**Hand-over after visiting the charter-boat wholesaler**

They need a conventional revolving-spool trolling reel for sea fishing from boats. Hire reels get rough use, and the present ones lose their drag setting whenever line is let out. Volume is 20,000 a year.

**Size and winding**
- Holds at least 450 m of 0.55 mm nylon (30 lb, breaks at 135 N). No line may slip behind the spool.
- Thumbs lay the line, so no more than 70 mm between the sides.
- The palm holds the left side: 105 mm across at most, harness eyes aside.
- 1.1 kg at most with a full spool.
- Crank on the right. One turn takes in at least 500 mm with 300 m on the spool.

**Fighting a fish**
- Drag adjustable from slack to 45 N of line pull on a full spool. Letting line out must not change the setting.
- Winding against 45 N takes no more than 100 N at the handle, which must bear that force.
- The handle stays still while a fish runs, and drops back 45 degrees at most.
- One thumb frees the spool and re-engages it, with 15 N at most; either state stays put.
- An audible warning of running line, which can be switched off.

**Fitting**
- Standard rod seats, 22 to 28 mm in diameter: foot 65 to 75 mm long, 15 to 19 mm wide, toes under the hoods. The reel must stay on the rod if the hoods work loose.
- Two harness clips, needing 8 to 10 mm holes, pull 150 N each.

**Life**
- Sea water, -10 to 50 °C. Crews rinse it after use, and strip and grease it each season with hand tools.
- Traditional look: dark sides, bright trim.

We are an ordinary tackle maker: machining, gear cutting, presswork, plastics moulding, die casting, forging, heat treatment, plating, painting and assembly, in house or nearby, with the usual suppliers of springs, bearings, fasteners and extrusions.

# The design

**Line, spool and hand force**

1. **Spool.** 450 m of 0.55 mm line, lying in square rows, needs 450,000 × 0.55² = 136 cm³. I take an arbor of 20 mm and flanges of 72.4 mm, with 43 mm between them at the root and 61 mm at the rim. Wound to 68 mm, that gives about 159 cm³, or 525 m. The alternative is a narrower spool in sides at the 105 mm limit, with line out to about 81 mm. At 45 N its torque rises from 1.53 to 1.82 N m, a fifth more on the clutch and the crank-side bearing.

2. **Spool material.** The spool has about 37 cm³ of metal. In brass it would add 0.21 kg and put the full reel at 1.2 kg, so it is 6061-T6, anodised.

3. **Ratio and crank.** With 300 m on, the line stands at about 54.5 mm, or 171 mm per spool turn, so the ratio must exceed 2.9. I use 39 and 12 teeth, 3.25:1. On a full spool, 45 N × 34 mm × 3.25 = 5.0 N m at the gear. A 57 mm crank makes that 87 N at the knob; a ratio of 4 would need 107 N.

**A frame that lives in salt water**

4. **Pillars between moulded sides.** A one-piece die-cast aluminium frame is stiffer, but in sea water it depends on an unbroken coating around every screw. I choose phenolic sides, which don't corrode and are dark throughout, with chromed brass rings, pillars and foot. The sides are 92 mm across, with 62 mm between their inner rings. Five 5.7 mm pillars on a 41.5 mm radius clear the flanges by 2.4 mm. The M2.5 frame screws leave 3.1 mm of phenolic outside their holes, and 2 mm where the rings cup the rim.

5. **Line gap.** The spool's rims run inside the inner rings with 0.3 mm of radial gap, less than the line's 0.55 mm.

6. **Rod and harness.** The foot is 3 mm brass, 66 × 17 mm, hollowed to 25 mm, with coned toes. A clamp on two M5 studs holds the rod if the hoods loosen. Each lug has a 9.5 mm eye; beside it, 150 N / (6.5 × 2.5 mm) = 9 MPa.

**A drag that keeps its setting**

7. **Drag on the main gear.** A lever drag beside the spool would need no separate clutch. With a 30 mm mean radius and friction of 0.2, it needs 1,530 / (0.2 × 30) = 255 N, sent through the spool bearings, and freeing the spool means moving the setting. A star drag on the crank's sleeve keeps its clamping force within the sleeve and its setting apart from the clutch.

8. **Four friction faces.** Their mean radii add up to 34.4 mm, so 5.0 N m needs 5,000 / (0.2 × 34.4) = 727 N. Two faces would need about twice that. Two disc springs in series go flat at about 850 N, which gives 5.85 N m. They travel 1.3 mm from free to flat, 1.3 turns of the star, so adjustment is gradual. The friction washers are woven carbon fibre.

9. **One-way stop.** Ten ratchet teeth on the sleeve limit drop-back to 36 degrees. A sprung dog meets them, and its standoff passes the load through the bridge to the plate.

**Freeing the spool with one thumb**

10. **Sliding pinion.** The pinion's slot grips two flats on the spindle over 2.4 mm. A lever turns an eccentric, which slides a ramped jack under a yoke and lifts the pinion 3.2 mm. At least 2 mm of full-depth tooth stays in mesh, so the pinion needn't find the gear again. A hairpin spring passing over centre holds the lever at both ends.

11. **Gears.** Module 0.8, hardened 420 stainless. The tooth force is 5,000 / 15.6 = 320 N, and about 380 N at full drag. Opposite profile shifts avoid undercutting the 12-tooth pinion and keep the centres at 20.4 mm.

12. **Bearings and warning.** The spindle runs in two 4 × 13 × 5 mm shielded ball bearings. The left cap sets 0.1 mm of end play and brakes the spindle's ends if turned further. A sliding button puts a sprung tongue into a ten-point wheel on the spindle, which clicks in either direction.

**Making 20,000 a year**

- Sides, knob and knob caps: compression-moulded phenolic, with drafted pockets. The left side is moulded round a threaded insert; the right side's bearing and crank bores are reamed in one jig.
- Rings: drawn brass, one thickness, holes pierced or drilled after drawing.
- Foot, clamp and crank arm: blanked and formed brass, with bend radii.
- Star, lugs, lever, bridge, yoke and jack: stamped brass. Dog, click wheel, tongue and spring, and metal drag washers: stamped stainless.
- Pillars, spacer, stem, button, lever knob, bearing cup, cap and insert: turned brass; post: turned stainless. Riveted brass parts are unleaded.
- Sleeve, eccentric, handle screw and spindle: turned, then milled.
- Spool: forged, heat-treated, turned, anodised.
- Gear and pinion: turned, milled, hobbed right through, hardened, bores ground last.
- Coil, hairpin and dog springs: wound stainless wire.
- Bought: bearings, screws, studs, thumb nuts, standoff, pin, disc springs, wave washer, carbon washers, line.

**Order of assembly**

1. Fit the clicker, rings and lug to the left side; add pillars and foot.
2. Press the spindle into the spool and the click wheel onto the spindle; place the spool in the frame.
3. On the bridge, build up post, dog standoff, sleeve, pin, dog and its spring, the lowest carbon washer, gear, the other drag washers, inner disc spring and spacer.
4. In the right side, fit the cup with its bearing, outer ring, hairpin, eccentric, clutch springs, yoke with pinion, and jack. Close it with the bridge and four screws.
5. Add its lug and inner ring, screw it to the frame, and fit the left bearing cap.
6. Fit lever, outer disc spring, star, crank, handle screw and lock screw. Wind on the line.

**Check against the brief**

| Target | Verdict |
|---|---|
| 450 m of line | Met: 525 m |
| Line kept out | Met: 0.3 mm gap; about 0.4 mm estimated at the worst tolerances |
| 70 mm between sides; 105 mm across | Met: 62 and 92 mm |
| 1.1 kg full | Met: 940 g with 330 m, plus 53 g for the other 195 m = 993 g |
| Crank on the right; 500 mm per turn | Met: 556 mm |
| Drag, slack to 45 N | To be tested: 53 N on a full spool if friction is 0.2 |
| Setting kept when line is let out | Met: the clutch doesn't touch the star |
| 100 N at the handle | 87 N before losses; losses to be tested |
| Handle bears 100 N | To be tested: about 108 MPa of torsional shear in the arm's plain 14 × 3 mm strip, and more at its lock-screw hole, not yet worked out; the knob gives an estimated 2 to 3 mm |
| Handle still in a run; 45 degrees drop-back | Drop-back met: 36 degrees. Holding not shown: full drag puts about 680 N on the dog; stresses in dog, standoff and brass ratchet are to be worked out |
| Lever 15 N, stays put | To be tested: estimated 4 N; it can rest within about 7 degrees of dead centre, where the clutch grips by only about 0.5 mm, so the hairpin or its hook radius must change |
| Switchable warning | Switching met; loudness to be tested |
| Rod seat and clamp | Met: 66 × 17 mm foot, clamp for 22 to 28 mm |
| Harness | Holes met: 9.5 mm; 150 N pull to be tested on the assembled frame |
| Sea water, temperature | To be tested: there are no gaskets, so it relies on grease, shielded bearings and rinsing |
| Hand tools | Met for cleaning: screws, and a sleeve pin that punches out |
| Look | Met |
| Rough use | To be drop-tested: phenolic is brittle; if the sides crack, they need a fibre-filled impact grade |
| 20,000 a year | Processes suit it; not costed |

**Weak spots still open**

- The right bearing carries an estimated 320 N at 5 N m and 385 N at full drag, against a static rating that some makers put as low as 290 N, so it may be exceeded. Order a make rated above 385 N, or enlarge bearing, cup and journal.
- The pinion's horns are highly stressed: an estimated 1,080 MPa at worst, against a yield of about 1,400. Fatigue and the shock of dropping in on a running spool must still be worked out; thicker horns are the remedy.
- The foot screws have only 2.6 to 3 mm of thread and carry an estimated 170 MPa in shear. Work out the thread's strength, and thicken the foot's wings and lengthen the screws if it falls short.
- The right bearing cup and the knob's ends rely on glue, to be tested in salt water and from -10 to 50 °C; if it lets go, they need pins or a retaining ring.

design.py (build123d, millimetres) builds the pieces and their assembly, and ends with product, the parts list, where each made piece names the folder of its shop programs. Its other words: bodies: what moves as one, the first standing still; joins: how the copies of a body hold; joints: a tree, each at 0 in the pose drawn; holds_by: the pair that keeps a setting, or hand, or load; stops: copies that meet at the end of a range; loops: pins that close a linkage; couples: gears, screws, belts and cables; followers: pushed along until they touch; springs: their two ends; cables: drawn only; order: each copy with the way it comes from, and how far; show: about six seconds of the product at work; stands: false if it is held, hung or bolted down; mounted: what a wall, door or bench holds; along: threaded on before the wire is fixed; bends: pressed aside as the other moves; in_place: wound, tied or threaded where it sits; yearly: how many are made in a year; spec: the ratings, loads, sizes and flows of such a product; turn: leaves its place by turning; tolerances: datums, sizes and fits that matter, by piece. Part 1 of 2:

FILE: design.py
"""Star-drag trolling reel, size 4/0. Each piece's Z points outward along the spool; "right" is the crank side."""
from itertools import accumulate
from math import acos, asin, atan2, cos, degrees, hypot, pi, radians, sin, sqrt, tan

from build123d import *


CUT = Mode.SUBTRACT
draft = 1

# Frame
plate_d, width = 92, 62
ring_t, ring_corner, inner_ring_h, outer_ring_h = 1, 1.3, 3.1, 2.5
inner_ring_bore, outer_ring_bore = 73, 76.6
right_rim, left_rim, plate_h = 8.3, 7, 10.5
screw_circle, screw_head, screw_proud = 41.5, 4.7, 0.6
screw_d, screw_pitch, screw_hole = 2.5, 0.45, 2.7
pillar_screw_l, foot_screw_l, short_screw_l = 16, 14, 12
pillar_d, pillar_angles, pillar_tap = 5.7, (0, 94, -94, 133, -133), 7.5  # angles from the lugs
lug_w, lug_t, lug_root, lug_tip, lug_eye, lug_eye_at = 16, 2.5, 37.3, 58, 9.5, 50.8
foot_angles = (168, -168)
foot_l, foot_w, foot_tip, toe_l, toe_t, seat_d = 66, 17, 12, 16, 1.3, 25  # standard foot for a rod seat of 22 to 28
foot_t, foot_drop, wing_w, wing_h, arch_w = 3, 48.5, 28, 11.5, 21
clamp_w, clamp_l, clamp_hole, clamp_travel, stud_at, stud_l = 20, 54, 5.5, 18, 19, 30

# Spool and bearings
spool_d, line_d, line_pitch, line_ripple = 72.4, 56.6, 1.1, 0.1
flange_rim, flange_root = 30.6, 21.5  # from the spool's middle
arbor_d, arbor_fillet, skirt_bore, spool_end, dish_rim, dish_floor, spool_bore, skirt_room = 20, 4, 70, 33.6, 31.5, 25, 8, 2.2
shaft_d, collar_h, clutch_flats, clutch_from, clutch_to = 5.5, 2, 5.5, 28.3, 31.1
bearing_d, bearing_bore, bearing_w, bearing_float, end_play = 13, 4, 5, 0.25, 0.1  # ball bearing 624
insert_d, insert_h, cup_thread, cup_pitch = 19, 4.4, 16, 0.75
right_bearing, left_bearing = 13, 5.6  # heights over the plate's inner face
cup_seat, cup_nose, cup_h, cup_flange, cup_flange_t = 15, 9, 6.9, 16.6, 1
cap_d, cap_h, wave_gap = 22, 3, 1.6

# Gears and drag; heights count from the right plate's inner face
module, gear_teeth, pinion_teeth, shift, backlash, tip_cut = 0.8, 39, 12, 0.5, 0.06, 0.15  # the pinion's tips are cut back to a land of 0.4
centres = module * (gear_teeth + pinion_teeth) / 2
gear_d, pinion_d = module * (gear_teeth + 2 - 2 * shift), module * (pinion_teeth + 2 + 2 * shift) - 2 * tip_cut
skew = 12  # the line from gear to eccentric, against the foot's length
pad_h, pad_d, lobe_d, boss_d, boss_h, boss_base_d, boss_base_h = 16.5, 35.4, 11, 18.6, right_bearing + bearing_w, 27, 15
housing_d, housing_h, dome_d, dome_h, housing_bore = 32.6, 20.7, 23, 23.6, 14
bridge_t, bridge_r, bridge_nose, bridge_hole, bridge_seat, bridge_screw_hole = 3, 29, 14, 10.5, 15, 3.3
guide_y, dog_pivot, standoff_d, standoff_l = 17, (-15, -19), 4.2, 8
bridge_taps = [(0, guide_y), (0, -guide_y), (dog_pivot[0], -dog_pivot[1])]
bridge_screws = [*bridge_taps, dog_pivot]
post_d, post_h, post_flange, post_tenon, pin_y, pin_z, pin_hole, pin_groove = 6, 20, 8.4, 5.5, 2.9, 17, 1.98, (3.6, 2.2)
sleeve_d, sleeve_pitch, sleeve_flats, arm_square, arm_corners, thread_from, sleeve_tap = 11, 1, 8, 7, 9.6, 22, 8
ratchet_d, ratchet_root, ratchet_teeth, ratchet_h, ratchet_land, dog_nose = 21, 16.6, 10, 2.5, 3, 1
gear_h, gear_lead, gear_floor, recess_d, recess_corner, ear_w, ear_r, ear_h = 7, 0.8, 2, 23.8, 0.5, 4, 13.2, 3
washer_d, thrust_t, friction_t, keyed_t, eared_t = 22.8, 0.8, 0.8, 2, 1
disc_d, disc_bore, disc_t, disc_h = 22.5, 11.2, 0.8, 1.15  # disc spring DIN 2093 B22.5, about 500 N as set
spacer_d, spacer_bore, spacer_h = housing_bore - 0.08, sleeve_d + 0.05, 11.1  # it is the crank's outer journal
star_r, star_arms, star_root_w, star_tip_w, star_valley, star_t, star_free = 32.5, 5, 4.6, 7.8, 9, 2.5, 1.1
gear_bore, gear_z = sleeve_d + 0.08, ratchet_h + thrust_t
stack_z = gear_z + gear_floor
layer_z = list(accumulate((friction_t, keyed_t, friction_t, eared_t, friction_t, keyed_t), initial=stack_z))
spacer_z = layer_z[-1] + disc_h
star_z = spacer_z + spacer_h + disc_h
arm_z = star_z + star_t + star_free

# Crank
crank_r, arm_t, arm_hub, arm_waist, arm_end = 57, 3, 22, 14, 16.6
joggle, joggle_at, joggle_angle, joggle_r = 2, 15, 10, 3
scallop_head, scallop_h, scallops, scallop_d, lock_r, handle_shank = 15, 2.8, 10, 5.2, 9.2, 7
stem_d, stem_l, stem_tenon, stem_rivet = 9.5, 27.5, 6.5, 9.2
journal_d, journal_l, stem_tap, knob_socket = 6.5, 15, 9, 15
knob_l, knob_d, knob_end, knob_rings, knob_seat = 67, 25, 9.5, (12, 19), 10.3

# Clutch
pinion_z, pinion_h, collar_d, collar_lead, groove_d, slot_w, slot_h = -3.3, 12.7, 9.6, 0.65, 7, clutch_flats + 0.2, 2.6
lead_from, lead_angle = -0.5, 18  # the ramp on each of the pinion's horns
yoke_z, yoke_t, yoke_hub, yoke_ear, yoke_edge, yoke_back = 2.6, 1.5, 16, 7.6, 1, -3.5
clutch_spring_d, clutch_spring_wire, clutch_spring_l = 4.6, 0.4, 7.4
jack_t, jack_bend, jack_w, jack_gap, jack_heel, jack_neck, jack_bar = 1, 0.8, 22, 11, -5, 8.5, (11.5, 16)
ramp_x, ramp_end, ramp_angle, lift = 1.3, 11, 35, 3.2
eccentric_x, eccentric_d, eccentric_z, eccentric_t, throw_r, throw_pin = 26, 15.6, 1.2, 2, 4.5, 3
axle_d, axle_flats, axle_tap, throw = 6.5, 4.6, 4.7, 42  # throw: degrees to each side
hook_r, anchor_r, anchor_angle, hook_hole, anchor_top = 6, 17, -80, 2, 10.3
axle_notch, axle_notch_h, axle_notch_angle = 1.8, 2.3, anchor_angle - 60  # its floor, from the axis; the hairpin's leg lies in it in free spool
hairpin_wire, hairpin_coil, hairpin_leg, hairpin_z, hairpin_hooks = 1.6, 6.5, 11, 4.3, (-2.9, 3.2)
lever_z, lever_t, lever_knob_d, lever_knob_l, lever_tenon = 11, 1.5, 6, 6.2, 2.5
lever_l = sqrt(((plate_d + lever_knob_d) / 2) ** 2 - (eccentric_x * sin(radians(throw))) ** 2) - eccentric_x * cos(radians(throw))
jack_travel = 2 * throw_r * sin(radians(throw))
yoke_top = yoke_z + yoke_t
dog_t, dog_boss, dog_tail, dog_tail_w = 2, 9.2, 6.6, 3
dog_wire, dog_coil, dog_spring_z, dog_hooks, dog_hook_hole = 0.5, 2.6, 2.5, (-5, -3.5), 1

# Clicker, in the left plate
recess_h, click_d, click_root, click_bore, click_teeth, click_t, click_play = 3.3, 15, 9, 5, 10, 1.5, 0.2
button_x, button_travel, button_d, button_h, button_shank, button_tenon = 26.5, 3.5, 12, 3, 5, 3
tongue_l, tongue_w, tongue_boss, notch_x, notch_r, notch_h, notch_climb = 17, 5.2, 10, 16, 1.5, 0.6, 16
horseshoe_t, horseshoe_w, horseshoe_tip, horseshoe_grip = 0.8, 1.4, 1.2, 0.7  # grip: each tip reaches so much further than it sits
click_screws = [(-20.5, 4.5), (-20.5, -4.5)]
tongue_z = recess_h - click_play - click_t
horseshoe_z = tongue_z + (click_t - horseshoe_t) / 2

lean, crank_angle, star_angle, knob_angle = 25, -12, 125, 71


def polar(r, angle):
    return Vector(r * cos(radians(angle)), r * sin(radians(angle)))


def on_rim(angles):
    return [polar(screw_circle, 90 + a) for a in angles]


frame_holes = on_rim(pillar_angles + foot_angles)
nose = Vector(ratchet_root / 2 + 1.1 * dog_nose, 1.05 * dog_nose).rotate(Axis.Z, crank_angle - 3 * 360 / ratchet_teeth) - Vector(centres, 0) - Vector(dog_pivot)
hook, anchor = polar(hook_r, anchor_angle - throw), polar(anchor_r, anchor_angle)
hairpin_splay = degrees(asin((anchor - hook).length / 2 / hypot(hairpin_leg, hairpin_coil)) - atan2(hairpin_coil, hairpin_leg))
hairpin_wrap = 540 - 2 * hairpin_splay
dog_hook = Vector((dog_tail_w + dog_wire) / 2, -dog_tail)  # beside the dog's tail; the other hook lies as far along +X, in the bridge
dog_anchor, dog_leg = Vector(dog_pivot) + Vector(dog_hook.length, 0), sqrt(dog_hook.length ** 2 - dog_coil ** 2)
dog_spring_turn = degrees(atan2(dog_leg, dog_coil))
dog_wrap = 1080 + degrees(atan2(dog_hook.Y, dog_hook.X)) - 2 * dog_spring_turn


def rod(d, z0, z1, *at, mode=Mode.ADD):
    """A cylinder from z0 to z1, at each place given or on the axis."""
    with Locations(Pos(0, 0, (z0 + z1) / 2)), Locations(*at or [(0, 0)]):
        Cylinder(d / 2, abs(z1 - z0), mode=mode)


def pin(d, z0, z1):
    """A mould's core pin, d at its tip."""
    with Locations((0, 0, (z0 + z1) / 2)):
        Cone(d / 2 + (z1 - z0) * tan(radians(0.55)), d / 2, z1 - z0)


def outline_of(*points):
    """A polygon; a third number rounds that corner."""
    with BuildSketch() as outline:
        Polygon(*[p[:2] for p in points], align=None)
        for x, y, radius in (p for p in points if len(p) == 3):
            fillet(outline.vertices().sort_by_distance((x, y))[0], radius)
    return outline.sketch


def turned(*points, mode=Mode.ADD):
    """Revolves an outline of (r, z) about Z."""
    revolve(Plane.XZ * outline_of(*points), mode=mode)


def corners(sketch):
    """The sharp corners of a sketch's outline."""
    edges = sketch.face().outer_wire().order_edges()
    sharp = [a @ 1 for a, b in zip(edges, [*edges[1:], edges[0]]) if (a % 1).get_angle(b % 0) > 2]
    return [sketch.vertices().sort_by_distance(p)[0] for p in sharp]


def flats(across, z0, z1, count=2, turn=90):
    """Flats round Z; the first faces the way of turn."""
    with Locations((0, 0, (z0 + z1) / 2)), PolarLocations(across / 2 + 2, count, turn):
        Box(4, 14, z1 - z0, mode=CUT)


def double_d(d, across):
    with BuildSketch() as hole:
        Circle(d / 2)
        Rectangle(d + 1, across, mode=Mode.INTERSECT)
    return hole.sketch


def blank(sketch, t, edge=0):
    """A flat stamping; edge is the radius that polishing leaves."""
    with BuildPart() as part:
        extrude(sketch, t, dir=(0, 0, 1))
        if edge:
            fillet([e for f in part.faces().filter_by(Plane.XY) for e in f.outer_wire().edges()], edge)
    return part.part


def tube(d, bore, h):
    with BuildPart() as part:
        rod(d, 0, h)
        rod(bore, 0, h, mode=CUT)
    return part.part


def rivet_end(d, z, head_d, head_h, riveted):
    """A tenon's end below z: the head as set, or the plain tail of the same volume."""
    if riveted:
        turned((0, z), (head_d / 2, z), (head_d / 2, z - head_h, 0.7 * head_h), (0, z - head_h))
    else:
        rod(d, z, z - head_h * (head_d ** 2 - 0.4 * head_d * head_h) / d ** 2)


def coil_pitch(wire):
    return 1.07 * wire


def wound_spring(wire, coil, wrap, leg, hooks):
    """A right-hand coil about Z with two straight legs; hooks says how far each leg's end points up or down."""
    with BuildPart() as spring:
        helix = Edge.make_helix(coil_pitch(wire), coil_pitch(wire) * wrap / 360, coil)
        sweep(Face(Wire.make_circle(wire / 2, Plane(helix @ 0, z_dir=helix % 0))), helix, is_frenet=True)
        for root, way, rise in zip((helix @ 0, helix @ 1), (Vector(0, -1), polar(1, wrap + 90)), hooks):
            with BuildLine() as path:
                FilletPolyline(root - way * 0.2, root + way * leg, root + way * leg + Vector(0, 0, rise), radius=wire)
            sweep(Face(Wire.make_circle(wire / 2 - 0.02, Plane(root - way * 0.2, z_dir=way))), path.line)
    return spring.part


def involute(teeth, x, tip_d):
    """A spur gear's outline, 20 degrees, with a gap on +X."""
    pitch = module * teeth / 2
    base, root, tip = pitch * cos(radians(20)), pitch - module * (1.25 - x), tip_d / 2
    inv = lambda a: tan(a) - a
    half = lambda r: degrees((pi / 2 + 2 * x * tan(radians(20)) - backlash / module) / teeth + inv(radians(20)) - inv(acos(min(base / r, 1))))
    radii, step = (root, (root + tip) / 2, tip), 360 / teeth
    with BuildSketch() as gear:
        with BuildLine():
            for a in ((k + 0.5) * step for k in range(teeth)):
                ThreePointArc([polar(r, a - half(r)) for r in radii])
                RadiusArc(polar(tip, a - half(tip)), polar(tip, a + half(tip)), -tip)
                ThreePointArc([polar(r, a + half(r)) for r in radii])
                Line(polar(root, a + half(root)), polar(root, a + step - half(root)))
        make_face()
    return gear.sketch


# ---- Frame

def ring_cup(h, bore):
    """The drawn cup of a ring: its face on z = 0, its flange toward +Z."""
    r = plate_d / 2
    with BuildPart() as cup:
        turned((bore / 2, 0), (r, 0, ring_corner), (r, h), (r - ring_t, h), (r - ring_t, ring_t, ring_corner - ring_t), (bore / 2, ring_t))
    return cup.part


def make_inner_ring():
    with BuildPart() as ring:
        add(ring_cup(inner_ring_h, inner_ring_bore))
        rod(screw_hole, 0, ring_t, *frame_holes, mode=CUT)
        with Locations((0, plate_d / 2, ring_t + inner_ring_h / 2)):
            Box(lug_w + 0.4, 8, inner_ring_h, mode=CUT)
    return ring.part


ring_countersink = screw_hole + 1.3 * ring_t
screw_rim = (screw_head - ring_countersink) / 2  # over the ring's face


def make_outer_ring():
    with BuildPart() as ring:
        add(ring_cup(outer_ring_h, outer_ring_bore))
        with Locations(Rot(0, 180, 0)), Locations(frame_holes):
            CounterSinkHole(screw_hole / 2, ring_countersink / 2, counter_sink_angle=90)
    return ring.part


def band(rim):
    """Where the plate shows between its rings."""
    return inner_ring_h - ring_t + 0.25, rim + ring_t - outer_ring_h - 0.25


def plate_disc(rim):
    r, (low, high) = plate_d / 2 - 0.03, band(rim)
    step, crown = plate_d / 2 - ring_t - 0.1, outer_ring_bore / 2 - 0.7
    with BuildPart() as disc:
        turned((0, 0), (step, 0, 0.5), (step, low), (r, low), (r - (high - low) * tan(radians(draft)), high), (step, high),
               (step, rim, 0.5), (crown, rim), (crown - 0.5, plate_h, 1.5), (0, plate_h))
    return disc.part


def rim_pockets(rim, turn):
    """The screw holes and the lug's seat."""
    with BuildPart() as pockets:
        with Locations(frame_holes):
            pin(screw_hole, 0, rim)
        with Locations((0, plate_d / 2, lug_t / 2)):
            Box(lug_w + 0.3, plate_d - skirt_bore, lug_t)
    return pockets.part.rotate(Axis.Z, turn)


def right_shell():
    """The right plate from outside."""
    gear = (-centres, 0)
    with BuildPart() as shell:
        with BuildSketch(Plane.XY.offset(right_rim)) as pad:
            with Locations(gear):
                Circle(pad_d / 2)
            with Locations(bridge_screws):
                Circle(lobe_d / 2)
            with Locations((-7.5, 0)):
                Rectangle(15, 2 * guide_y + 6)
            Rectangle(7, 2 * guide_y)
            fillet(corners(pad), 2)
        extrude(amount=pad_h - right_rim, taper=draft)
        fillet(shell.faces().sort_by(Axis.Z)[-1].edges(), 1.5)
        add(plate_disc(right_rim))
        turned((0, plate_h), (boss_base_d / 2 + 0.1, plate_h), (boss_base_d / 2, boss_base_h, 1.5), (boss_d / 2 + 0.1, pad_h + 0.4), (boss_d / 2, boss_h, 0.6), (0, boss_h))
        with BuildPart(mode=Mode.PRIVATE) as housing:
            turned((0, plate_h), (housing_d / 2 + 0.1, plate_h), (housing_d / 2 - 0.2, housing_h, 2), (dome_d / 2, housing_h + 0.9),
                   (dome_d / 2 - 2.5, dome_h, 2), (0, dome_h))
        add(Pos(gear) * housing.part)
        rod(axle_d + 5, plate_h, lever_z - 0.25, (eccentric_x, 0))
        rod(hook_hole + 3, plate_h - 1, anchor_top + 1.5, anchor + Vector(eccentric_x, 0))  # covers the hairpin's hook
        rod(6.2, bridge_seat, pad_h, *bridge_screws, mode=CUT)
        turned((0, boss_h), (cup_seat / 2 + 0.5, boss_h), (cup_seat / 2 + 0.65, dome_h), (0, dome_h), mode=CUT)
    return shell.part


def room(depth, x, y, w, h=0, r=1):
    """A moulded pocket, round or w by h, drafted if it is deep."""
    with BuildSketch() as mouth, Locations((x, y)):
        RectangleRounded(w, h, r) if h else Circle(w / 2)
    extrude(mouth.sketch, depth, taper=draft if depth > 3 else 0)


hairpin_room = [(8.2, -0.8, 5), (8.2, -24.2, 7), (24.5, -24.2, 3), (31.5, -17.5, 2), (33.5, -10, 2), (33.5, -0.8, 2)]


def right_pockets():  # the rooms of the mechanism, all open toward the spool
    dog_x, dog_y = dog_pivot
    with BuildPart() as pockets:
        rod(inner_ring_bore + 0.6, 0, skirt_room)
        rod(skirt_bore - 1.2, 0, skirt_room, mode=CUT)
        room(gear_z + gear_h + 0.5, -centres, 0, gear_d + 1)
        room(spacer_z + 0.4, -centres, 0, washer_d + 1.4)
        room(dome_h, -centres, 0, housing_bore)
        room(right_bearing, 0, 0, cup_flange + 1)
        room(right_bearing, -cup_flange / 2, 0, 8, 10)  # leaves no fin between those two
        room(boss_h, 0, 0, cup_seat)
        room(yoke_top + lift + 0.6, 1, 0, 2 * ramp_end, jack_w + 0.6)  # guides the jack's sides
        room(yoke_top + lift + 0.6, 0, 0, yoke_ear + 0.8, 2 * guide_y + yoke_ear + 1.2, 4)
        for y in (guide_y, -guide_y):
            room(yoke_top + clutch_spring_l, 0, y, clutch_spring_d + 1)
        room(jack_t + 0.2, 14, 0, 6, 2 * jack_neck + 0.5)  # its bar
        room(jack_t + 0.2, 25, 3.1, 22, 2 * (jack_neck - 3.1) + 0.5)  # and its head
        room(eccentric_z + eccentric_t + 0.1, eccentric_x, 0, eccentric_d + 0.8)
        room(skirt_room, eccentric_x + 6.3, -4, 4.6, 18)  # leaves no fin beside the spool's groove
        extrude(outline_of(*hairpin_room), hairpin_z + 3.6, dir=(0, 0, 1), taper=draft)
        room(dog_spring_z + 2, dog_x, dog_y, dog_boss + 0.6)
        room(standoff_l - bridge_t + 0.5, dog_x, dog_y, standoff_d + 1)
        room(dog_t + 0.2, dog_x - 4, dog_y + 2.5, 8, 8)
        room(dog_spring_z + 2, dog_x + 3, dog_y - 3, 11, 13, 2)  # the dog's tail and its spring's legs
        with Locations(bridge_screws):
            pin(bridge_screw_hole, 0, bridge_seat)
        with Locations((eccentric_x, 0)):
            pin(axle_d + 0.2, eccentric_z, lever_z)
        rod(hook_hole, 0, anchor_top, anchor + Vector(eccentric_x, 0))
        add(rim_pockets(right_rim, -skew))
    return pockets.part


def make_right_plate():
    with BuildPart() as plate:
        add(right_shell())
        add(right_pockets(), mode=CUT)
        rod(cup_seat, 0, boss_h, mode=CUT)  # reamed for the bearing's cup
        rod(housing_bore, 0, dome_h, (-centres, 0), mode=CUT)  # reamed in the same jig: the crank's outer bearing
    return plate.part


def left_pockets():  # the clicker's room and the button's slot
    with BuildPart() as pockets:
        turned((0, 0), (inner_ring_bore / 2 + 0.4, 0), (inner_ring_bore / 2 + 0.3, 2.5), (32, recess_h), (0, recess_h))
        rod(cup_thread + 0.6, recess_h, plate_h - insert_h)
        rod(6, horseshoe_z + horseshoe_t, recess_h, *click_screws, mode=CUT)  # leaves two pads for the spring
        with Locations(click_screws):
            pin(1.8, horseshoe_z, plate_h - 1.5)
        with BuildSketch():
            with Locations((button_x - button_travel / 2, 0)):
                SlotCenterToCenter(button_travel, button_shank + 0.4)
        extrude(amount=plate_h, taper=0.6)
        add(rim_pockets(left_rim, 0))
    return pockets.part


def make_left_plate():
    with BuildPart() as plate:
        add(plate_disc(left_rim))
        add(left_pockets(), mode=CUT)
        rod(insert_d, plate_h - insert_h, plate_h, mode=CUT)
    return plate.part


def make_pillar():
    with BuildPart() as pillar:
        rod(pillar_d, -width / 2, width / 2)
        chamfer(pillar.edges().filter_by(GeomType.CIRCLE), 0.25)
        with Locations(Plane.XY.offset(width / 2), Plane.YX.offset(width / 2)):
            Hole(screw_d / 2, pillar_tap)
            Hole((screw_d - screw_pitch) / 2, pillar_tap + 2)
    return pillar.part


def make_lug():
    with BuildSketch() as outline:
        with Locations((0, (lug_root + lug_tip) / 2 - screw_circle)):
            Rectangle(lug_w, lug_tip - lug_root)
        fillet(outline.vertices().group_by(Axis.Y)[-1], lug_w / 2 - 0.5)
        fillet(outline.vertices().group_by(Axis.Y)[0], 1.5)
        Circle(screw_hole / 2, mode=CUT)
        with Locations((0, lug_eye_at - screw_circle)):
            Circle(lug_eye / 2, mode=CUT)  # takes a harness clip
    return blank(outline.sketch, lug_t, 0.4)


seat_z = -sqrt(seat_d ** 2 - arch_w ** 2) / 2  # the rod's axis, under the foot


def saddle(span, rise=0):
    """Section of a strip that arches over the rod seat, with ends turned up by rise."""
    with BuildSketch(Plane.YZ) as section:
        for grow, mode in ((0, Mode.ADD), (foot_t, CUT)):
            with BuildSketch(mode=mode) as side:
                Rectangle(span - 2 * grow if rise else span, 30, align=(Align.CENTER, Align.MIN))
                with Locations((0, grow)):
                    Rectangle(span, 30, align=(Align.CENTER, Align.MAX), mode=CUT)
                with Locations((0, seat_z)):
                    Circle(seat_d / 2 + grow, mode=CUT)
                low = side.vertices().group_by(Axis.Y)[0].sort_by(Axis.X)
                fillet(low if rise else low[1:3], 2 * foot_t - grow)
        Rectangle(span, 2 * (rise or 20), mode=Mode.INTERSECT)
    return section.sketch


foot_holes = [(p.X, p.Y + foot_drop) for p in on_rim(foot_angles)]
toe_cone = [(foot_l / 2 - toe_l, seat_d / 2 + foot_t + 0.1), (foot_l / 2, seat_d / 2 + toe_t)]  # (x, radius about the rod)


def foot_plan():
    with BuildSketch() as plan:
        quarter = [(foot_l / 2, foot_tip / 2), (wing_w / 2 + 6, foot_w / 2), (wing_w / 2, foot_w / 2), (wing_w / 2, width)]
        half = quarter + [(-x, y) for x, y in quarter[::-1]]
        Polygon(*half, *[(-x, -y) for x, y in half], align=None)
        fillet(plan.vertices(), 3)
    return plan.sketch

def make_foot():
    with BuildPart() as foot:
        extrude(saddle(width, wing_h), foot_l, both=True)
        extrude(foot_plan(), wing_h, mode=Mode.INTERSECT)
        with BuildSketch(Plane.XZ), Locations((0, seat_z)):  # the toes are milled to cones, to wedge under the seat's hoods
            for s in (1, -1):
                Polygon(*[(s * x, r) for x, r in toe_cone], *[(s * x, seat_d / 2 + foot_t + 1) for x, r in toe_cone[::-1]], align=None)
        revolve(axis=Axis((0, 0, seat_z), (1, 0, 0)), mode=CUT)
        rod(5, 0, foot_t, (0, stud_at), (0, -stud_at), mode=CUT)
        with Locations([Location((x, s * width / 2, z), (-s * 90, 0, 0)) for x, z in foot_holes for s in (1, -1)]):
            Hole(screw_d / 2, 2 * foot_t)
    return foot.part


def make_rod_clamp():
    with BuildPart() as clamp:
        extrude(saddle(clamp_l + 2), clamp_w, both=True)
        with BuildSketch():
            SlotOverall(clamp_l, clamp_w, rotation=90)
        extrude(amount=wing_h, mode=Mode.INTERSECT)
        rod(clamp_hole, 0, foot_t, (0, stud_at), (0, -stud_at), mode=CUT)
    return clamp.part


# ---- Spool and bearings

def make_spool():
    with BuildPart() as spool:
        with BuildSketch(Plane.XZ):
            with BuildLine():
                r, root = arbor_d / 2, (arbor_d / 2 + arbor_fillet, flange_root)
                Polyline((r, flange_root - arbor_fillet), (r, 0), (spool_bore / 2, 0), (spool_bore / 2, dish_floor - 0.4), (spool_bore / 2 + 0.4, dish_floor), (root[0], dish_floor))
                TangentArc((root[0], dish_floor), (skirt_bore / 2, dish_rim), tangent=(1, 0))
                Polyline((skirt_bore / 2, dish_rim), (skirt_bore / 2, spool_end), (spool_d / 2, spool_end), (spool_d / 2, flange_rim))
                TangentArc(root, (spool_d / 2, flange_rim), tangent=(1, 0))
                TangentArc(root, (r, flange_root - arbor_fillet), tangent=(-1, 0))
            make_face()
            mirror(about=Plane.XZ)
        revolve()
    return spool.part


def make_line():
    turns = round(dish_floor / line_pitch) + 2
    with BuildPart() as pack:
        coils = [(line_d / 2 - line_ripple * (k % 2), k * line_pitch / 2) for k in range(-2 * turns, 2 * turns + 1)]
        turned((arbor_d / 2 - 1, -flange_root - 1), (20, -flange_root - 2), *coils, (20, flange_root + 2), (arbor_d / 2 - 1, flange_root + 1))
        add(make_spool(), mode=CUT)
    return pack.solids().sort_by(SortBy.VOLUME)[-1]


cup_relief, cup_depth = bearing_d - 3.5, bearing_w + 0.5
right_shoulder, left_shoulder = (width / 2 + ring_t + z - bearing_float for z in (right_bearing, left_bearing))
right_end, left_end = (width / 2 + ring_t + z + cup_depth - end_play / 2 for z in (right_bearing, left_bearing))
click_seat = width / 2 + ring_t + recess_h - 0.5 - click_t
spool_knurl = (dish_floor - 14, dish_floor - 1)


def make_spindle():  # cold-drawn bar; its ends bear on the floors of cup and cap, so that no end thrust goes through the balls
    journal, shaft, body = bearing_bore / 2 - 0.005, shaft_d / 2 - 0.03, spool_bore / 2 - 0.02
    seat, knurl = click_bore / 2 + 0.04, spool_bore / 2 + 0.03  # both knurled, for the click ratchet and the spool
    low, top, collar = -left_end, right_end, spool_bore / 2 + 1
    with BuildPart() as spindle:
        turned((0, low), (journal - 0.3, low), (journal, low + 0.3), (journal, -left_shoulder), (seat, -left_shoulder), (seat, -click_seat), (body, -click_seat),
               (body, spool_knurl[0] - 1), (knurl, spool_knurl[0]), (knurl, dish_floor), (collar, dish_floor), (collar, dish_floor + collar_h), (body, dish_floor + collar_h),
               (body, clutch_to), (shaft, clutch_to), (shaft, right_shoulder - 0.7), (journal, right_shoulder), (journal, top - 0.3), (journal - 0.3, top), (0, top))
        flats(clutch_flats, clutch_from, clutch_to)
    return spindle.part


def make_insert():
    return tube(insert_d, cup_thread, insert_h)


def bearing_seat(mouth):
    """The inside of cup and cap, from the floor out; the bearing stands on z = 0."""
    seat = bearing_d / 2 - 0.004
    return [(0, cup_depth), (cup_relief / 2, cup_depth), (cup_relief / 2, bearing_w), (seat, bearing_w), (seat, mouth + 0.3), (seat + 0.3, mouth)]


def make_bearing_cup():  # it goes in from inside, with 0.05 of play for epoxy, so the boss bears no hoop stress; its flange takes the end thrust
    r = cup_seat / 2 - 0.025
    with BuildPart() as cup:
        turned(*bearing_seat(-cup_flange_t), (cup_flange / 2, -cup_flange_t), (cup_flange / 2, 0), (r, 0), (r, bearing_w + 0.3), (cup_nose / 2, cup_h), (0, cup_h))
    return cup.part


cap_neck = plate_h + wave_gap - left_bearing


def make_bearing_cap():  # sets the spool's end play and, turned further, brakes the spindle's ends; its rim is knurled for the fingers
    r, relief, top = cup_thread / 2, cap_neck - 1.5 * cup_pitch, cap_neck + cap_h
    with BuildPart() as cap:
        turned(*bearing_seat(0), (r - 0.5, 0), (r, 0.5), (r, relief), (r - 0.5, relief), (r - 0.5, cap_neck),
               (cap_d / 2, cap_neck), (cap_d / 2, top - 0.8), (cap_d / 2 - 0.8, top), (0, top))
    return cap.part


# ---- Clicker

def make_click_ratchet():
    step = 360 / click_teeth
    with BuildSketch() as outline:
        Polygon(*[polar(r, k * step + a) for k in range(click_teeth) for r, a in ((click_root / 2, 0), (click_d / 2 + 1.6, step / 2))], align=None)
        fillet(outline.vertices(), 0.7)
        Circle(click_bore / 2, mode=CUT)
    return blank(outline.sketch, click_t)


def make_click_tongue():
    """The spring's tips spread outward as they open, so they leave the off notch by a gentle flank."""
    off = Vector(notch_x - button_x, tongue_w / 2 - notch_h + notch_r)
    foot = off + polar(notch_r, notch_climb - 90)
    flank = [off, foot, foot + polar(button_travel - 1, notch_climb)]
    with BuildSketch() as outline:
        side = [(0, tongue_w / 2), (2.2 - tongue_l, tongue_w / 2)]
        Polygon(*side, (-tongue_l - 0.3, 0), *[(x, -y) for x, y in side[::-1]], align=None)
        Circle(tongue_boss / 2)
        for s in (1, -1):
            with Locations((off.X, s * off.Y), (off.X + button_travel, s * off.Y)):
                Circle(notch_r, mode=CUT)
            Polygon(*[(p.X, s * p.Y) for p in flank], align=None, mode=CUT)
        fillet(corners(outline), 0.6)
        Circle(button_tenon / 2 + 0.05, mode=CUT)
    return blank(outline.sketch, click_t)


def make_click_spring():
    tip_x, tip_y = notch_x - horseshoe_grip / 2, tongue_w / 2 - notch_h + horseshoe_tip - horseshoe_grip
    r = hypot(tip_x, tip_y)
    with BuildSketch() as outline:
        Circle(r + horseshoe_w / 2)
        with Locations((click_screws[0][0] + 1.5, 0)):
            RectangleRounded(10, 16, 3)
        Circle(r - horseshoe_w / 2, mode=CUT)
        with Locations((tip_x, 0)):
            Rectangle(6, 2 * tip_y, mode=CUT)
        with Locations((tip_x, tip_y), (tip_x, -tip_y)):
            Circle(horseshoe_tip)
        fillet(corners(outline), 0.8)
        with Locations(click_screws):
            Circle(1.2, mode=CUT)
    return blank(outline.sketch, horseshoe_t)


button_neck = plate_h - recess_h + click_play


def make_click_button(riveted=True):
    under = -button_neck - click_t
    with BuildPart() as button:
        turned((0, 0), (button_d / 2, 0), (button_d / 2, button_h, 1.5), (0, button_h))
        rod(button_shank, -button_neck, 0)
        rod(button_tenon, under, 0)
        rivet_end(button_tenon, under, 4.6, 0.9, riveted)
    return button.part


# ---- Drive and drag

def make_bridge():
    with BuildSketch() as outline:
        Circle(bridge_r)
        with Locations((6 + bridge_r, 0)):
            Rectangle(2 * bridge_r, 3 * bridge_r, mode=CUT)
        Circle(bridge_nose)
        fillet(corners(outline), 4)
        Circle(bridge_hole / 2, mode=CUT)
        with Locations((-centres, 0)):
            Circle(post_tenon / 2, mode=CUT)
        with Locations(bridge_taps):
            Circle(1.5, mode=CUT)
        with Locations(dog_pivot):
            Circle(standoff_d / 2, mode=CUT)
        with Locations(dog_anchor):
            Circle(dog_hook_hole / 2, mode=CUT)
    return blank(outline.sketch, bridge_t)


def make_post(riveted=True):
    r = post_d / 2 - 0.025
    with BuildPart() as post:
        turned((0, 0), (post_flange / 2, 0), (post_flange / 2, 1), (r, 1), (r, post_h - 0.5), (r - 0.5, post_h), (0, post_h))
        add(Pos(0, 0, pin_z - pin_groove[1] / 2) * tube(post_d + 1, *pin_groove), mode=CUT)
        rod(post_tenon - 0.03, -bridge_t, 0)
        rivet_end(post_tenon - 0.03, -bridge_t, 8, 1, riveted)
    return post.part


def ratchet_outline():
    step = 360 / ratchet_teeth
    with BuildSketch() as outline:
        Polygon(*[polar(d / 2, k * step + a) for k in range(ratchet_teeth) for d, a in ((ratchet_d, -ratchet_land), (ratchet_d, 0), (ratchet_root, 0))], align=None)
        fillet(outline.vertices().sort_by_distance((0, 0))[:ratchet_teeth], dog_nose)
    return outline.sketch


sleeve_foot, sleeve_recess, sleeve_top = 0.1, 1.1, arm_z + arm_t - 0.2


def make_gear_sleeve():  # the crank sits on its square, on a shoulder all round
    r, tenon = sleeve_d / 2, arm_corners / 2
    with BuildPart() as sleeve:
        turned((0, sleeve_foot), (r, sleeve_foot), (r, arm_z - 0.2), (r - 0.2, arm_z), (tenon, arm_z), (tenon, sleeve_top - 0.2), (tenon - 0.2, sleeve_top), (0, sleeve_top))
        extrude(Pos(0, 0, sleeve_foot) * ratchet_outline(), ratchet_h - sleeve_foot)
        flats(sleeve_flats, stack_z, sleeve_top, turn=0)
        flats(arm_square, arm_z, sleeve_top, 4)
        rod(post_flange + 0.6, 0, sleeve_recess, mode=CUT)
        rod(post_d, 0, post_h + 1, mode=CUT)
        rod(4.2, 0, sleeve_top, mode=CUT)
        rod(5, sleeve_top - sleeve_tap, sleeve_top, mode=CUT)
        with Locations(Location((0, pin_y, pin_z), (0, 90, 0))):
            Hole(pin_hole / 2, sleeve_d)  # right through, tangent to the post's groove: the pin is punched out for cleaning
    return sleeve.part


def make_keyed_washer():
    with BuildSketch() as outline:
        Circle(washer_d / 2)
        add(double_d(sleeve_d + 0.2, sleeve_flats + 0.12), rotation=90, mode=CUT)
    return blank(outline.sketch, keyed_t)


def make_eared_washer():
    with BuildSketch() as outline:
        Circle(washer_d / 2)
        with PolarLocations(ear_r - ear_w / 2, 2):
            Circle(ear_w / 2 - 0.15)
        fillet(corners(outline), 0.5)
        Circle(sleeve_d / 2 + 0.4, mode=CUT)
    return blank(outline.sketch, eared_t)


def make_main_gear():
    with BuildPart() as gear:
        extrude(involute(gear_teeth, -shift, gear_d), gear_h, dir=(0, 0, 1))
        turned((gear_d / 2 - gear_lead, gear_h), (gear_d / 2 + gear_lead, gear_h - 2 * gear_lead), (gear_d / 2 + gear_lead, gear_h), mode=CUT)  # leads it in past the pinion's collar
        rod(gear_bore, 0, gear_h, mode=CUT)
        turned((0, gear_floor), (recess_d / 2, gear_floor, recess_corner), (recess_d / 2, gear_h), (0, gear_h), mode=CUT)
        with BuildSketch(Plane.XY.offset(gear_h)):
            SlotOverall(2 * ear_r, ear_w)
        extrude(amount=-ear_h, mode=CUT)
    return gear.part


def make_spacer():
    with BuildPart() as spacer:
        rod(spacer_d, 0, spacer_h)
        chamfer(spacer.edges().filter_by(GeomType.CIRCLE), 0.3)
        rod(spacer_bore, 0, spacer_h, mode=CUT)
    return spacer.part


def make_star():  # its arms widen toward their tips; tapped through its own thickness: 2.5 turns, sheared at 35 MPa by full drag
    half = [(0, star_root_w / 2), (star_r, star_tip_w / 2, star_tip_w / 2 - 0.4)]
    arm = outline_of(*[(x, -y, *r) for x, y, *r in half], *half[::-1])
    with BuildSketch() as outline:
        with PolarLocations(0, star_arms):
            add(arm)
        fillet(corners(outline), star_valley)
        Circle(sleeve_d / 2, mode=CUT)
    return blank(outline.sketch, star_t, 0.45)


def arm_outline():
    with BuildSketch() as outline:
        Circle(arm_hub / 2)
        with Locations((crank_r / 2, 0)):
            Rectangle(crank_r, arm_waist)
        with Locations((crank_r, 0)):
            Circle(arm_end / 2)
        fillet(corners(outline), 25)
    return outline.sketch


joggle_run = joggle / tan(radians(joggle_angle))


def arm_side():
    """The arm from the side: it steps outward, to clear the star."""
    under = [(-arm_hub, 0), (joggle_at, 0, joggle_r + arm_t), (joggle_at + joggle_run, joggle, joggle_r), (crank_r + arm_end, joggle)]
    over = [(x - arm_t * tan(radians(joggle_angle / 2)), z + arm_t, *[2 * joggle_r + arm_t - v for v in r]) for x, z, *r in under[::-1]]
    return Plane.XZ * outline_of(*under, *over)


def arm_eye():
    with BuildSketch() as eye:
        RectangleRounded(arm_square + 0.1, arm_square + 0.1, 0.4)
    return eye.sketch


def make_crank_arm():
    with BuildPart() as arm:
        extrude(arm_side(), arm_hub, both=True)
        extrude(arm_outline(), 2 * arm_t, mode=Mode.INTERSECT)
        fillet([e for f in arm.faces() if abs(f.normal_at().Z) < 0.1 for e in f.edges() if abs((e % 0.5).Z) < 0.5], 0.45)
        extrude(arm_eye(), arm_t, mode=CUT)
        rod(2.5, 0, arm_t, (lock_r, 0), mode=CUT)
        rod(stem_tenon + 0.1, 0, 2 * arm_t, (crank_r, 0), mode=CUT)
    return arm.part


def make_handle_screw():
    r = scallop_head / 2
    with BuildPart() as screw:
        turned((0, 0), (r, 0), (r, scallop_h - 0.6), (r - 3, scallop_h), (0, scallop_h))
        with PolarLocations(lock_r, scallops):
            Cylinder(scallop_d / 2, 3 * scallop_h, mode=CUT)
        turned((0, 0), (2, 0), (2, -1.2), (2.5, -1.2), (2.5, 0.5 - handle_shank), (2, -handle_shank), (0, -handle_shank))
    return screw.part


def make_stem(riveted=True):
    with BuildPart() as stem:
        rod(stem_d, 0, stem_l)
        chamfer(stem.edges().filter_by(GeomType.CIRCLE), 0.25)
        rod(journal_d, 0, stem_l + journal_l)
        chamfer(stem.edges().sort_by(Axis.Z)[-1], 0.3)
        rod(stem_tenon, -arm_t, 0)
        rivet_end(stem_tenon, -arm_t, stem_rivet, 0.8, riveted)
        with Locations((0, 0, stem_l + journal_l)):
            Hole(2, stem_tap)
            Hole(1.65, stem_tap + 2)
    return stem.part


def torpedo():
    """The knob's body, along X."""
    with BuildPart() as body:
        with BuildSketch() as section:
            with BuildLine():
                neck = Vector(knob_l / 2 - knob_end, 0) + polar(knob_end, 76)
                ThreePointArc((-neck.X, neck.Y), (0, knob_d / 2), neck)
                for s in (1, -1):
                    RadiusArc((s * neck.X, neck.Y), (s * knob_l / 2, 0), s * knob_end)
                Line((-knob_l / 2, 0), (knob_l / 2, 0))
            make_face()
            with Locations([(s * x, knob_d / 2 - (knob_d / 2 - neck.Y) * (x / neck.X) ** 2 + 0.25) for x in knob_rings for s in (1, -1)]):
                Circle(0.55, mode=CUT)
        revolve(axis=Axis.X)
    return body.part


knob_seam, knob_floor = knob_rings[1], journal_l - knob_seat - 0.3


def knob_bore():  # the stem's seat, the bearing and the screw's room
    with BuildPart() as bore:
        turned((0, -knob_d), (stem_d / 2 + 0.45, -knob_d), (stem_d / 2 + 0.2, -knob_seat), (journal_d / 2 + 0.25, -knob_seat), (journal_d / 2 + 0.1, knob_floor),
               (4.5, knob_floor), (4.9, knob_d), (0, knob_d))
    return bore.part


def knob_hollow():  # cores out one end of the knob, along Z
    with BuildPart() as hollow:
        turned((0, 8), (knob_socket / 2 - 0.2, 8, 1.5), (knob_socket / 2, knob_seam), (0, knob_seam))
    return hollow.part


def make_knob():  # its ends are caps, since a solid knob is too thick to mould
    with BuildPart() as knob:
        add(torpedo())
        Box(2 * knob_seam, 2 * knob_d, 2 * knob_d, mode=Mode.INTERSECT)
        add([knob_bore(), Rot(0, 90, 0) * knob_hollow(), Rot(0, -90, 0) * knob_hollow()], mode=CUT)
    return knob.part


def make_knob_cap(hollow=True):
    r = knob_socket / 2 - 0.05
    with BuildPart() as cap:
        add(Pos(0, 0, -knob_seam) * Rot(0, -90, 0) * torpedo())
        split(bisect_by=Plane.XY)
        turned((0, -5), (r - 0.4, -5), (r - 0.08, -4.5), (r, 0), (0, 0))
        if hollow:
            turned((0, -5), (r - 2.4, -5), (r - 2.7, 10, 3), (0, 10), mode=CUT)
    return cap.part



groove_from, groove_to = yoke_z - 0.1 - pinion_z, yoke_top + 0.1 - pinion_z


def make_pinion():
    """Its teeth run on through the collar as stubs, which pass the main gear; one of them backs each horn's driving corner."""
    r = collar_d / 2
    with BuildPart() as pinion:
        extrude(involute(pinion_teeth, shift, pinion_d), pinion_h, dir=(0, 0, 1))
        turned((r, 0), (r, groove_from - collar_lead), (r - collar_lead, groove_from), (groove_d / 2, groove_from), (groove_d / 2, groove_to),
               (pinion_d, groove_to), (pinion_d, 0), mode=CUT)
        rod(shaft_d, 0, pinion_h, mode=CUT)
        Box(2 * collar_d, slot_w, 2 * slot_h, mode=CUT)
        for turn in (0, 180):  # each horn slopes off behind its driving corner, so that it drops in on a running spool
            ramp = outline_of((lead_from, 0), (lead_from + 5, 0), (lead_from + 5, 5 * tan(radians(lead_angle))))
            extrude(Rot(0, 0, turn) * (Plane.XZ * ramp), collar_d, dir=polar(1, turn + 90), mode=CUT)
    return pinion.part


def make_yoke():
    with BuildSketch() as outline:
        Circle(yoke_hub / 2)
        with Locations((yoke_back - 5, 0)):
            Rectangle(10, 2 * yoke_hub, mode=CUT)
        with Locations(((yoke_edge + yoke_back) / 2, 0)):
            Rectangle(yoke_edge - yoke_back, 2 * guide_y)
        with Locations((0, guide_y), (0, -guide_y)):
            Circle(yoke_ear / 2)
        SlotCenterPoint((-5, 0), (0, 0), groove_d + 0.35, mode=CUT)
        fillet(corners(outline), 1)
        with Locations((0, guide_y), (0, -guide_y)):
            Circle(1.65, mode=CUT)
    return blank(outline.sketch, yoke_t)


jack_root = jack_w / 2 - jack_t - jack_bend
ramp_edge = [(jack_heel, yoke_z), (ramp_x, yoke_z), (ramp_x + lift / tan(radians(ramp_angle)), yoke_z + lift), (ramp_end - 2.5, yoke_z + lift), (ramp_end, yoke_z)]


def jack_outline(wall):
    """The jack in the flat; wall is the edge of each side that is bent up."""
    slot_x = eccentric_x + jack_travel / 2
    side = [(jack_bar[0], jack_gap / 2), (jack_heel, jack_gap / 2), *wall, (ramp_end, jack_neck)]
    head = [(slot_x + 4, jack_neck), (slot_x + 4, -0.6), (jack_bar[1], -0.6), (jack_bar[1], -jack_neck)]
    with BuildSketch() as outline:
        Polygon(*[(x, -y) for x, y in side[::-1]], *side, *head, align=None)
        fillet([v for v in outline.vertices() if abs(abs(v.Y) - jack_root) > 0.01], 0.5)
        with Locations((slot_x, (throw_r + throw_r * cos(radians(throw))) / 2)):
            SlotCenterToCenter(2.4, throw_pin + 0.15, rotation=90, mode=CUT)
        with Locations((jack_bar[1] + 3, 4)):
            Circle(1.5, mode=CUT)  # the die's pilot hole
    return outline.sketch


def make_jack():
    """Its sides stand on edge, as ramps that end in a flat, on which the yoke rests in free spool.
    They span the yoke's pocket over the whole travel, so that no corner can catch in it."""
    y, top = jack_w / 2, yoke_z + lift
    with BuildPart() as jack:
        angle = outline_of((jack_root - 0.5, 0), (y, 0, jack_bend + jack_t), (y, top), (y - jack_t, top), (y - jack_t, jack_t, jack_bend), (jack_root - 0.5, jack_t))
        extrude(Plane.YZ * angle, jack_w, both=True)
        mirror(about=Plane.XZ)
        extrude(Plane.XZ * outline_of((jack_heel, 0), *[(*p, 0.5) for p in ramp_edge], (ramp_end, 0)), jack_w, both=True, mode=Mode.INTERSECT)
        extrude(jack_outline([(jack_heel, jack_root), (ramp_end, jack_root)]), jack_t, dir=(0, 0, 1))
    return jack.part


eccentric_pin, axle_top = 1.4, lever_z + lever_t - 0.1 - eccentric_z


def make_eccentric():
    with BuildPart() as eccentric:
        rod(eccentric_d, 0, eccentric_t)
        rod(axle_d, 0, axle_top)
        rod(throw_pin, -eccentric_pin, 0, (0, throw_r))
        flats(axle_flats, lever_z - eccentric_z, axle_top)
        flats(2 * axle_notch, eccentric_t, eccentric_t + axle_notch_h, 1, axle_notch_angle)
        rod(hook_hole, 0, eccentric_t, polar(hook_r, anchor_angle), mode=CUT)
        with Locations((0, 0, axle_top)):
            Hole(1.5, axle_tap)
            Hole(1.25, axle_tap + 1.5)
    return eccentric.part


def make_eccentric_spring():
    """A hairpin; one hook points down into the eccentric, the other up into the plate. They push apart with 15 N at the lever's stops."""
    return wound_spring(hairpin_wire, hairpin_coil, hairpin_wrap, hairpin_leg, hairpin_hooks)

def make_lever():
    with BuildSketch() as outline:
        Circle(6)
        Polygon((0, -3.8), (lever_l, -2.8), (lever_l, 2.8), (0, 3.8), align=None)
        with Locations((lever_l, 0)):
            Circle(lever_knob_d / 2 + 0.2)
        fillet(corners(outline), 4)
        add(double_d(axle_d + 0.1, axle_flats + 0.1), mode=CUT)
        with Locations((lever_l, 0)):
            Circle(lever_tenon / 2 + 0.05, mode=CUT)
    return blank(outline.sketch, lever_t, 0.3)


def make_lever_knob(riveted=True):
    with BuildPart() as knob:
        turned((0, 0), (lever_knob_d / 2, 0), (lever_knob_d / 2, lever_knob_l, 1.2), (0, lever_knob_l))
        rod(lever_tenon, -lever_t, 0)
        rivet_end(lever_tenon, -lever_t, 3.8, 0.6, riveted)
    return knob.part


def make_dog():
    side = nose.normalized().rotate(Axis.Z, 90)
    with BuildSketch() as outline:
        Circle(dog_boss / 2)
        with BuildLine():
            Polyline(nose + side * dog_nose, side * 3, -side * 2.2, nose - side * dog_nose)
            ThreePointArc(nose - side * dog_nose, nose + nose.normalized() * dog_nose, nose + side * dog_nose)
        make_face()
        SlotCenterPoint((0, -dog_tail / 2 - 0.5), (0, 0), dog_tail_w)
        fillet(ShapeList(corners(outline)).sort_by_distance((0, 0))[:4], 0.8)
        Circle(standoff_d / 2 + 0.08, mode=CUT)
    return blank(outline.sketch, dog_t)


def make_clutch_spring():
    return tube(clutch_spring_d, clutch_spring_d - 2 * clutch_spring_wire, clutch_spring_l)


def make_dog_spring():
    """It sits on the dog's standoff, hooked in the bridge and behind the dog's tail, so the ratchet is tried before the bridge goes in."""
    return wound_spring(dog_wire, dog_coil, dog_wrap, dog_leg, dog_hooks)



def make_oval_screw(length):
    """A frame screw, slotted, with a low oval countersunk head; z = 0 is the ring's face."""
    r, tip = screw_d / 2, screw_rim - length
    with BuildPart() as screw:
        turned((0, tip), (r - 0.25, tip), (r, tip + 0.25), (r, r - ring_countersink / 2), (screw_head / 2, screw_rim), (1, screw_proud), (0, screw_proud))
        with Locations((0, 0, screw_proud)):
            Box(screw_head + 1, 0.6, 1.6, mode=CUT)
    return screw.part


def make_pan_screw(d, length, head_d, head_h, cross=True):
    with BuildPart() as screw:
        turned((0, -length), (0.38 * d, -length), (d / 2, 0.12 * d - length), (d / 2, 0), (head_d / 2, 0), (head_d / 2, head_h, head_h / 2), (0, head_h))
        with Locations((0, 0, head_h)), PolarLocations(0, 1 + cross, angular_range=180):
            Box(0.9 * d if cross else head_d + 1, 0.22 * d, head_h, mode=CUT)
    return screw.part


def make_stud():
    with BuildPart() as stud:
        rod(5, 0, stud_l)
        chamfer(stud.edges().sort_by(Axis.Z)[-1], 0.6)
    return stud.part


def make_clamp_nut():
    with BuildPart() as nut:
        turned((2.5, 0), (5, 0), (5, 6.5), (10, 6.5), (10, 11.5), (2.5, 11.5))
    return nut.part


def make_disc_spring():
    r, bore = disc_d / 2, disc_bore / 2
    with BuildPart() as disc:
        turned((r, 0), (r, disc_t), (bore + 0.5, disc_h), (bore, disc_h), (bore, disc_h - disc_t), (r - 0.5, 0))
    return disc.part


def make_dowel(d, h):
    with BuildPart() as dowel:
        rod(d, 0, h)
        chamfer(dowel.edges().filter_by(GeomType.CIRCLE), 0.2)
    return dowel.part


# ---- Places. The reel's X points to the rod's tip, Y to the lugs, Z to the crank.

lever_end = Rot(0, 0, skew) * Pos(eccentric_x, 0) * Pos(polar(lever_l, -throw))
height = lever_end.position.dot(polar(1, -lean)) + lever_knob_d / 2 + 0.2
reel = Pos(0, 0, height) * Rot(-lean, 0, 0) * Location(Plane((0, 0, 0), x_dir=(0, 0, -1), z_dir=(-1, 0, 0)))
flip = Rot(0, 180, 0)
right, left = reel * Pos(0, 0, width / 2 + ring_t), reel * flip * Pos(0, 0, width / 2 + ring_t)
works = right * Rot(0, 0, skew)
axle = works * Pos(-centres, 0)
crank = axle * Rot(0, 0, crank_angle)
stem = crank * Pos(crank_r, 0, arm_z + joggle + arm_t)
knob = stem * Pos(0, 0, stem_l + 0.15 + knob_seat) * Rot(0, 0, knob_angle - skew - crank_angle)
lever = works * Pos(eccentric_x, 0) * Rot(0, 0, -throw)
dog = works * Pos(dog_pivot)
foot = reel * Pos(0, -foot_drop) * Rot(-90, 0, 0)
nuts = [foot * flip * Pos(0, y, foot_t) for y in (stud_at, -stud_at)]
pinion_turn = 180 / pinion_teeth
hook_in_coil = Vector(hairpin_coil, -hairpin_leg)
hairpin = works * Pos(eccentric_x, 0, hairpin_z) * Pos(hook) * Rot(0, 0, degrees(atan2((anchor - hook).Y, (anchor - hook).X)) - 180 + hairpin_splay) * Pos(-hook_in_coil)


def up(z):
    return Pos(0, 0, z)


def at(place, x=0, y=0, z=0):
    return tuple((place * Pos(x, y, z)).position)


def way(place, x=0, y=0, z=0):
    return tuple(Vector(at(place, x, y, z)) - place.position)


if __name__ == "__main__":
    sides = ((right, right_rim), (left, left_rim))
    bearings = (works * up(right_bearing), left * up(left_bearing))
    inner_ring, outer_ring, lug, pillar = make_inner_ring(), make_outer_ring(), make_lug(), make_pillar()
    pillar_screw, foot_screw, short_screw = make_oval_screw(pillar_screw_l), make_oval_screw(foot_screw_l), make_oval_screw(short_screw_l)
    bridge_screw, click_screw = make_pan_screw(3, 18, 5.6, 1.8, cross=False), make_pan_screw(2.2, 6.5, 4.2, 1.8)
    friction, keyed, disc, clutch_spring = tube(disc_d, sleeve_d + 0.4, friction_t), make_keyed_washer(), make_disc_spring(), make_clutch_spring()
    outer_race, inner_race = tube(bearing_d, 7.2, bearing_w), tube(6.9, bearing_bore, bearing_w)
    knob_cap, stud, nut = make_knob_cap(), make_stud(), make_clamp_nut()
    assembly = Compound(children=[
        works * make_right_plate(),  # Right plate-1
        left * make_left_plate(),  # Left plate-1
        *[side * up(-ring_t) * inner_ring for side, rim in sides],  # Inner ring
        *[side * up(rim + ring_t) * flip * outer_ring for side, rim in sides],  # Outer ring
        *[side * Pos(0, screw_circle) * lug for side, rim in sides],  # Harness lug
        *[reel * Pos(p) * pillar for p in on_rim(pillar_angles)],  # Pillar
        *[side * Pos(p) * up(rim + ring_t) * pillar_screw for side, rim in sides for p in on_rim(pillar_angles)],  # Pillar screw
        *[right * Pos(p) * up(right_rim + ring_t) * foot_screw for p in on_rim(foot_angles)],  # Foot screw
        *[left * Pos(p) * up(left_rim + ring_t) * short_screw for p in on_rim(foot_angles)],  # Short foot screw
        foot * make_foot(),  # Foot-1
        foot * flip * make_rod_clamp(),  # Rod clamp-1
        *[place * up(-2 * foot_t) * stud for place in nuts],  # Clamp stud
        *[place * nut for place in nuts],  # Clamp nut
        left * up(plate_h - insert_h) * make_insert(),  # Bearing insert-1
        bearings[0] * make_bearing_cup(),  # Bearing cup-1
        bearings[1] * make_bearing_cap(),  # Bearing cap-1
        left * up(plate_h) * tube(20.7, 16.3, wave_gap),  # Wave washer-1
        *[place * outer_race for place in bearings],  # Bearing outer ring
        *[place * inner_race for place in bearings],  # Bearing inner ring
        reel * make_spool(),  # Spool-1
        reel * make_line(),  # Line-1
        reel * Rot(0, 0, skew + pinion_turn) * make_spindle(),  # Spindle-1
        reel * flip * up(click_seat) * make_click_ratchet(),  # Click ratchet-1
        left * Pos(button_x, 0, plate_h) * make_click_button(),  # Click button-1
        left * Pos(button_x, 0, tongue_z) * make_click_tongue(),  # Click tongue-1
        left * up(horseshoe_z) * make_click_spring(),  # Click spring-1
        *[left * Pos(p) * up(horseshoe_z) * flip * click_screw for p in click_screws],  # Click screw
        works * up(-bridge_t) * make_bridge(),  # Bridge-1
        *[works * Pos(p) * up(bridge_seat) * bridge_screw for p in bridge_screws[:2]],  # Guide screw
        *[works * Pos(p) * up(bridge_seat) * bridge_screw for p in bridge_screws[2:]],  # Bridge screw
        dog * up(-bridge_t) * tube(standoff_d, 3, standoff_l),  # Dog standoff-1
        axle * make_post(),  # Post-1
        crank * make_gear_sleeve(),  # Gear sleeve-1
        crank * Pos(-3, pin_y, pin_z) * Rot(0, 90, 0) * make_dowel(2, 6),  # Sleeve pin-1
        axle * up(ratchet_h) * tube(ratchet_d - 1, sleeve_d + 0.4, thrust_t),  # Thrust washer-1
        axle * up(gear_z) * make_main_gear(),  # Main gear-1
        *[axle * up(layer_z[k]) * friction for k in (0, 2, 4)],  # Friction washer
        *[crank * up(layer_z[k]) * keyed for k in (1, 5)],  # Keyed washer
        axle * up(layer_z[3]) * make_eared_washer(),  # Eared washer-1
        crank * up(layer_z[-1]) * disc,  # Inner disc spring-1
        crank * up(star_z) * flip * disc,  # Outer disc spring-1
        crank * up(spacer_z) * make_spacer(),  # Spacer-1
        axle * up(star_z) * Rot(0, 0, star_angle) * make_star(),  # Star-1
        crank * up(arm_z) * make_crank_arm(),  # Crank arm-1
        crank * up(arm_z + arm_t) * make_handle_screw(),  # Handle screw-1
        crank * Pos(lock_r, 0, arm_z + arm_t) * make_pan_screw(2.5, 3, 5, 2.1),  # Lock screw, thread lock-1
        stem * make_stem(),  # Stem-1
        knob * make_knob(),  # Knob-1
        *[knob * Rot(0, a, 0) * up(knob_seam) * knob_cap for a in (90, -90)],  # Knob cap
        stem * up(stem_l + journal_l) * make_pan_screw(4, 8, 8, 3.1),  # Knob screw, thread lock-1
        works * up(pinion_z) * Rot(0, 0, pinion_turn) * make_pinion(),  # Pinion-1
        works * up(yoke_z) * make_yoke(),  # Yoke-1
        *[works * Pos(0, y, yoke_top) * clutch_spring for y in (guide_y, -guide_y)],  # Clutch spring
        works * make_jack(),  # Jack-1
        lever * up(eccentric_z) * make_eccentric(),  # Eccentric-1
        hairpin * make_eccentric_spring(),  # Eccentric spring-1
        lever * up(lever_z) * make_lever(),  # Lever-1
        lever * Pos(lever_l, 0, lever_z) * flip * make_lever_knob(),  # Lever knob-1
        lever * up(lever_z + lever_t) * make_pan_screw(3, 4, 6.9, 1.9),  # Lever screw, thread lock-1
        dog * make_dog(),  # Dog-1
        dog * up(dog_spring_z) * Rot(0, 0, dog_spring_turn) * make_dog_spring(),  # Dog spring-1
    ])


def made(name, material, finish=None, **more):
    return {name: {"folder": name.lower().replace(" ", "_"), "material": material, "finish": finish or material, **more}}


def bought(name, what, length=0, d=3, pitch=0.5, thread=None, **more):
    """A bought part; with a length it has a thread, as long as thread, from its tip."""
    threads = {"threads": [{"male": True, "d": d, "pitch": pitch, "from": [0, 0, (thread or length) - length], "to": [0, 0, -length]}]} if length else {}
    return {name: {"bought": what, "material": "stainless steel 316", "finish": "stainless steel", **threads, **more}}


def frame_screw(name, length):
    return bought(name, f"slotted oval-head screw M{screw_d}x{length}, low head, A4", length - screw_rim, screw_d, screw_pitch)


def tapped(d, pitch, *ends, male=False):
    return [{"male": male, "d": d, "pitch": pitch, "from": a, "to": b} for a, b in zip(ends[::2], ends[1::2])]


def copies(name, first, last):
    return [f"{name}-{k}" for k in range(first, last + 1)]


def put(names, side=None, travel=40):
    return {"put": [names] if isinstance(names, str) else names, **({"from": side, "travel": travel} if side else {})}
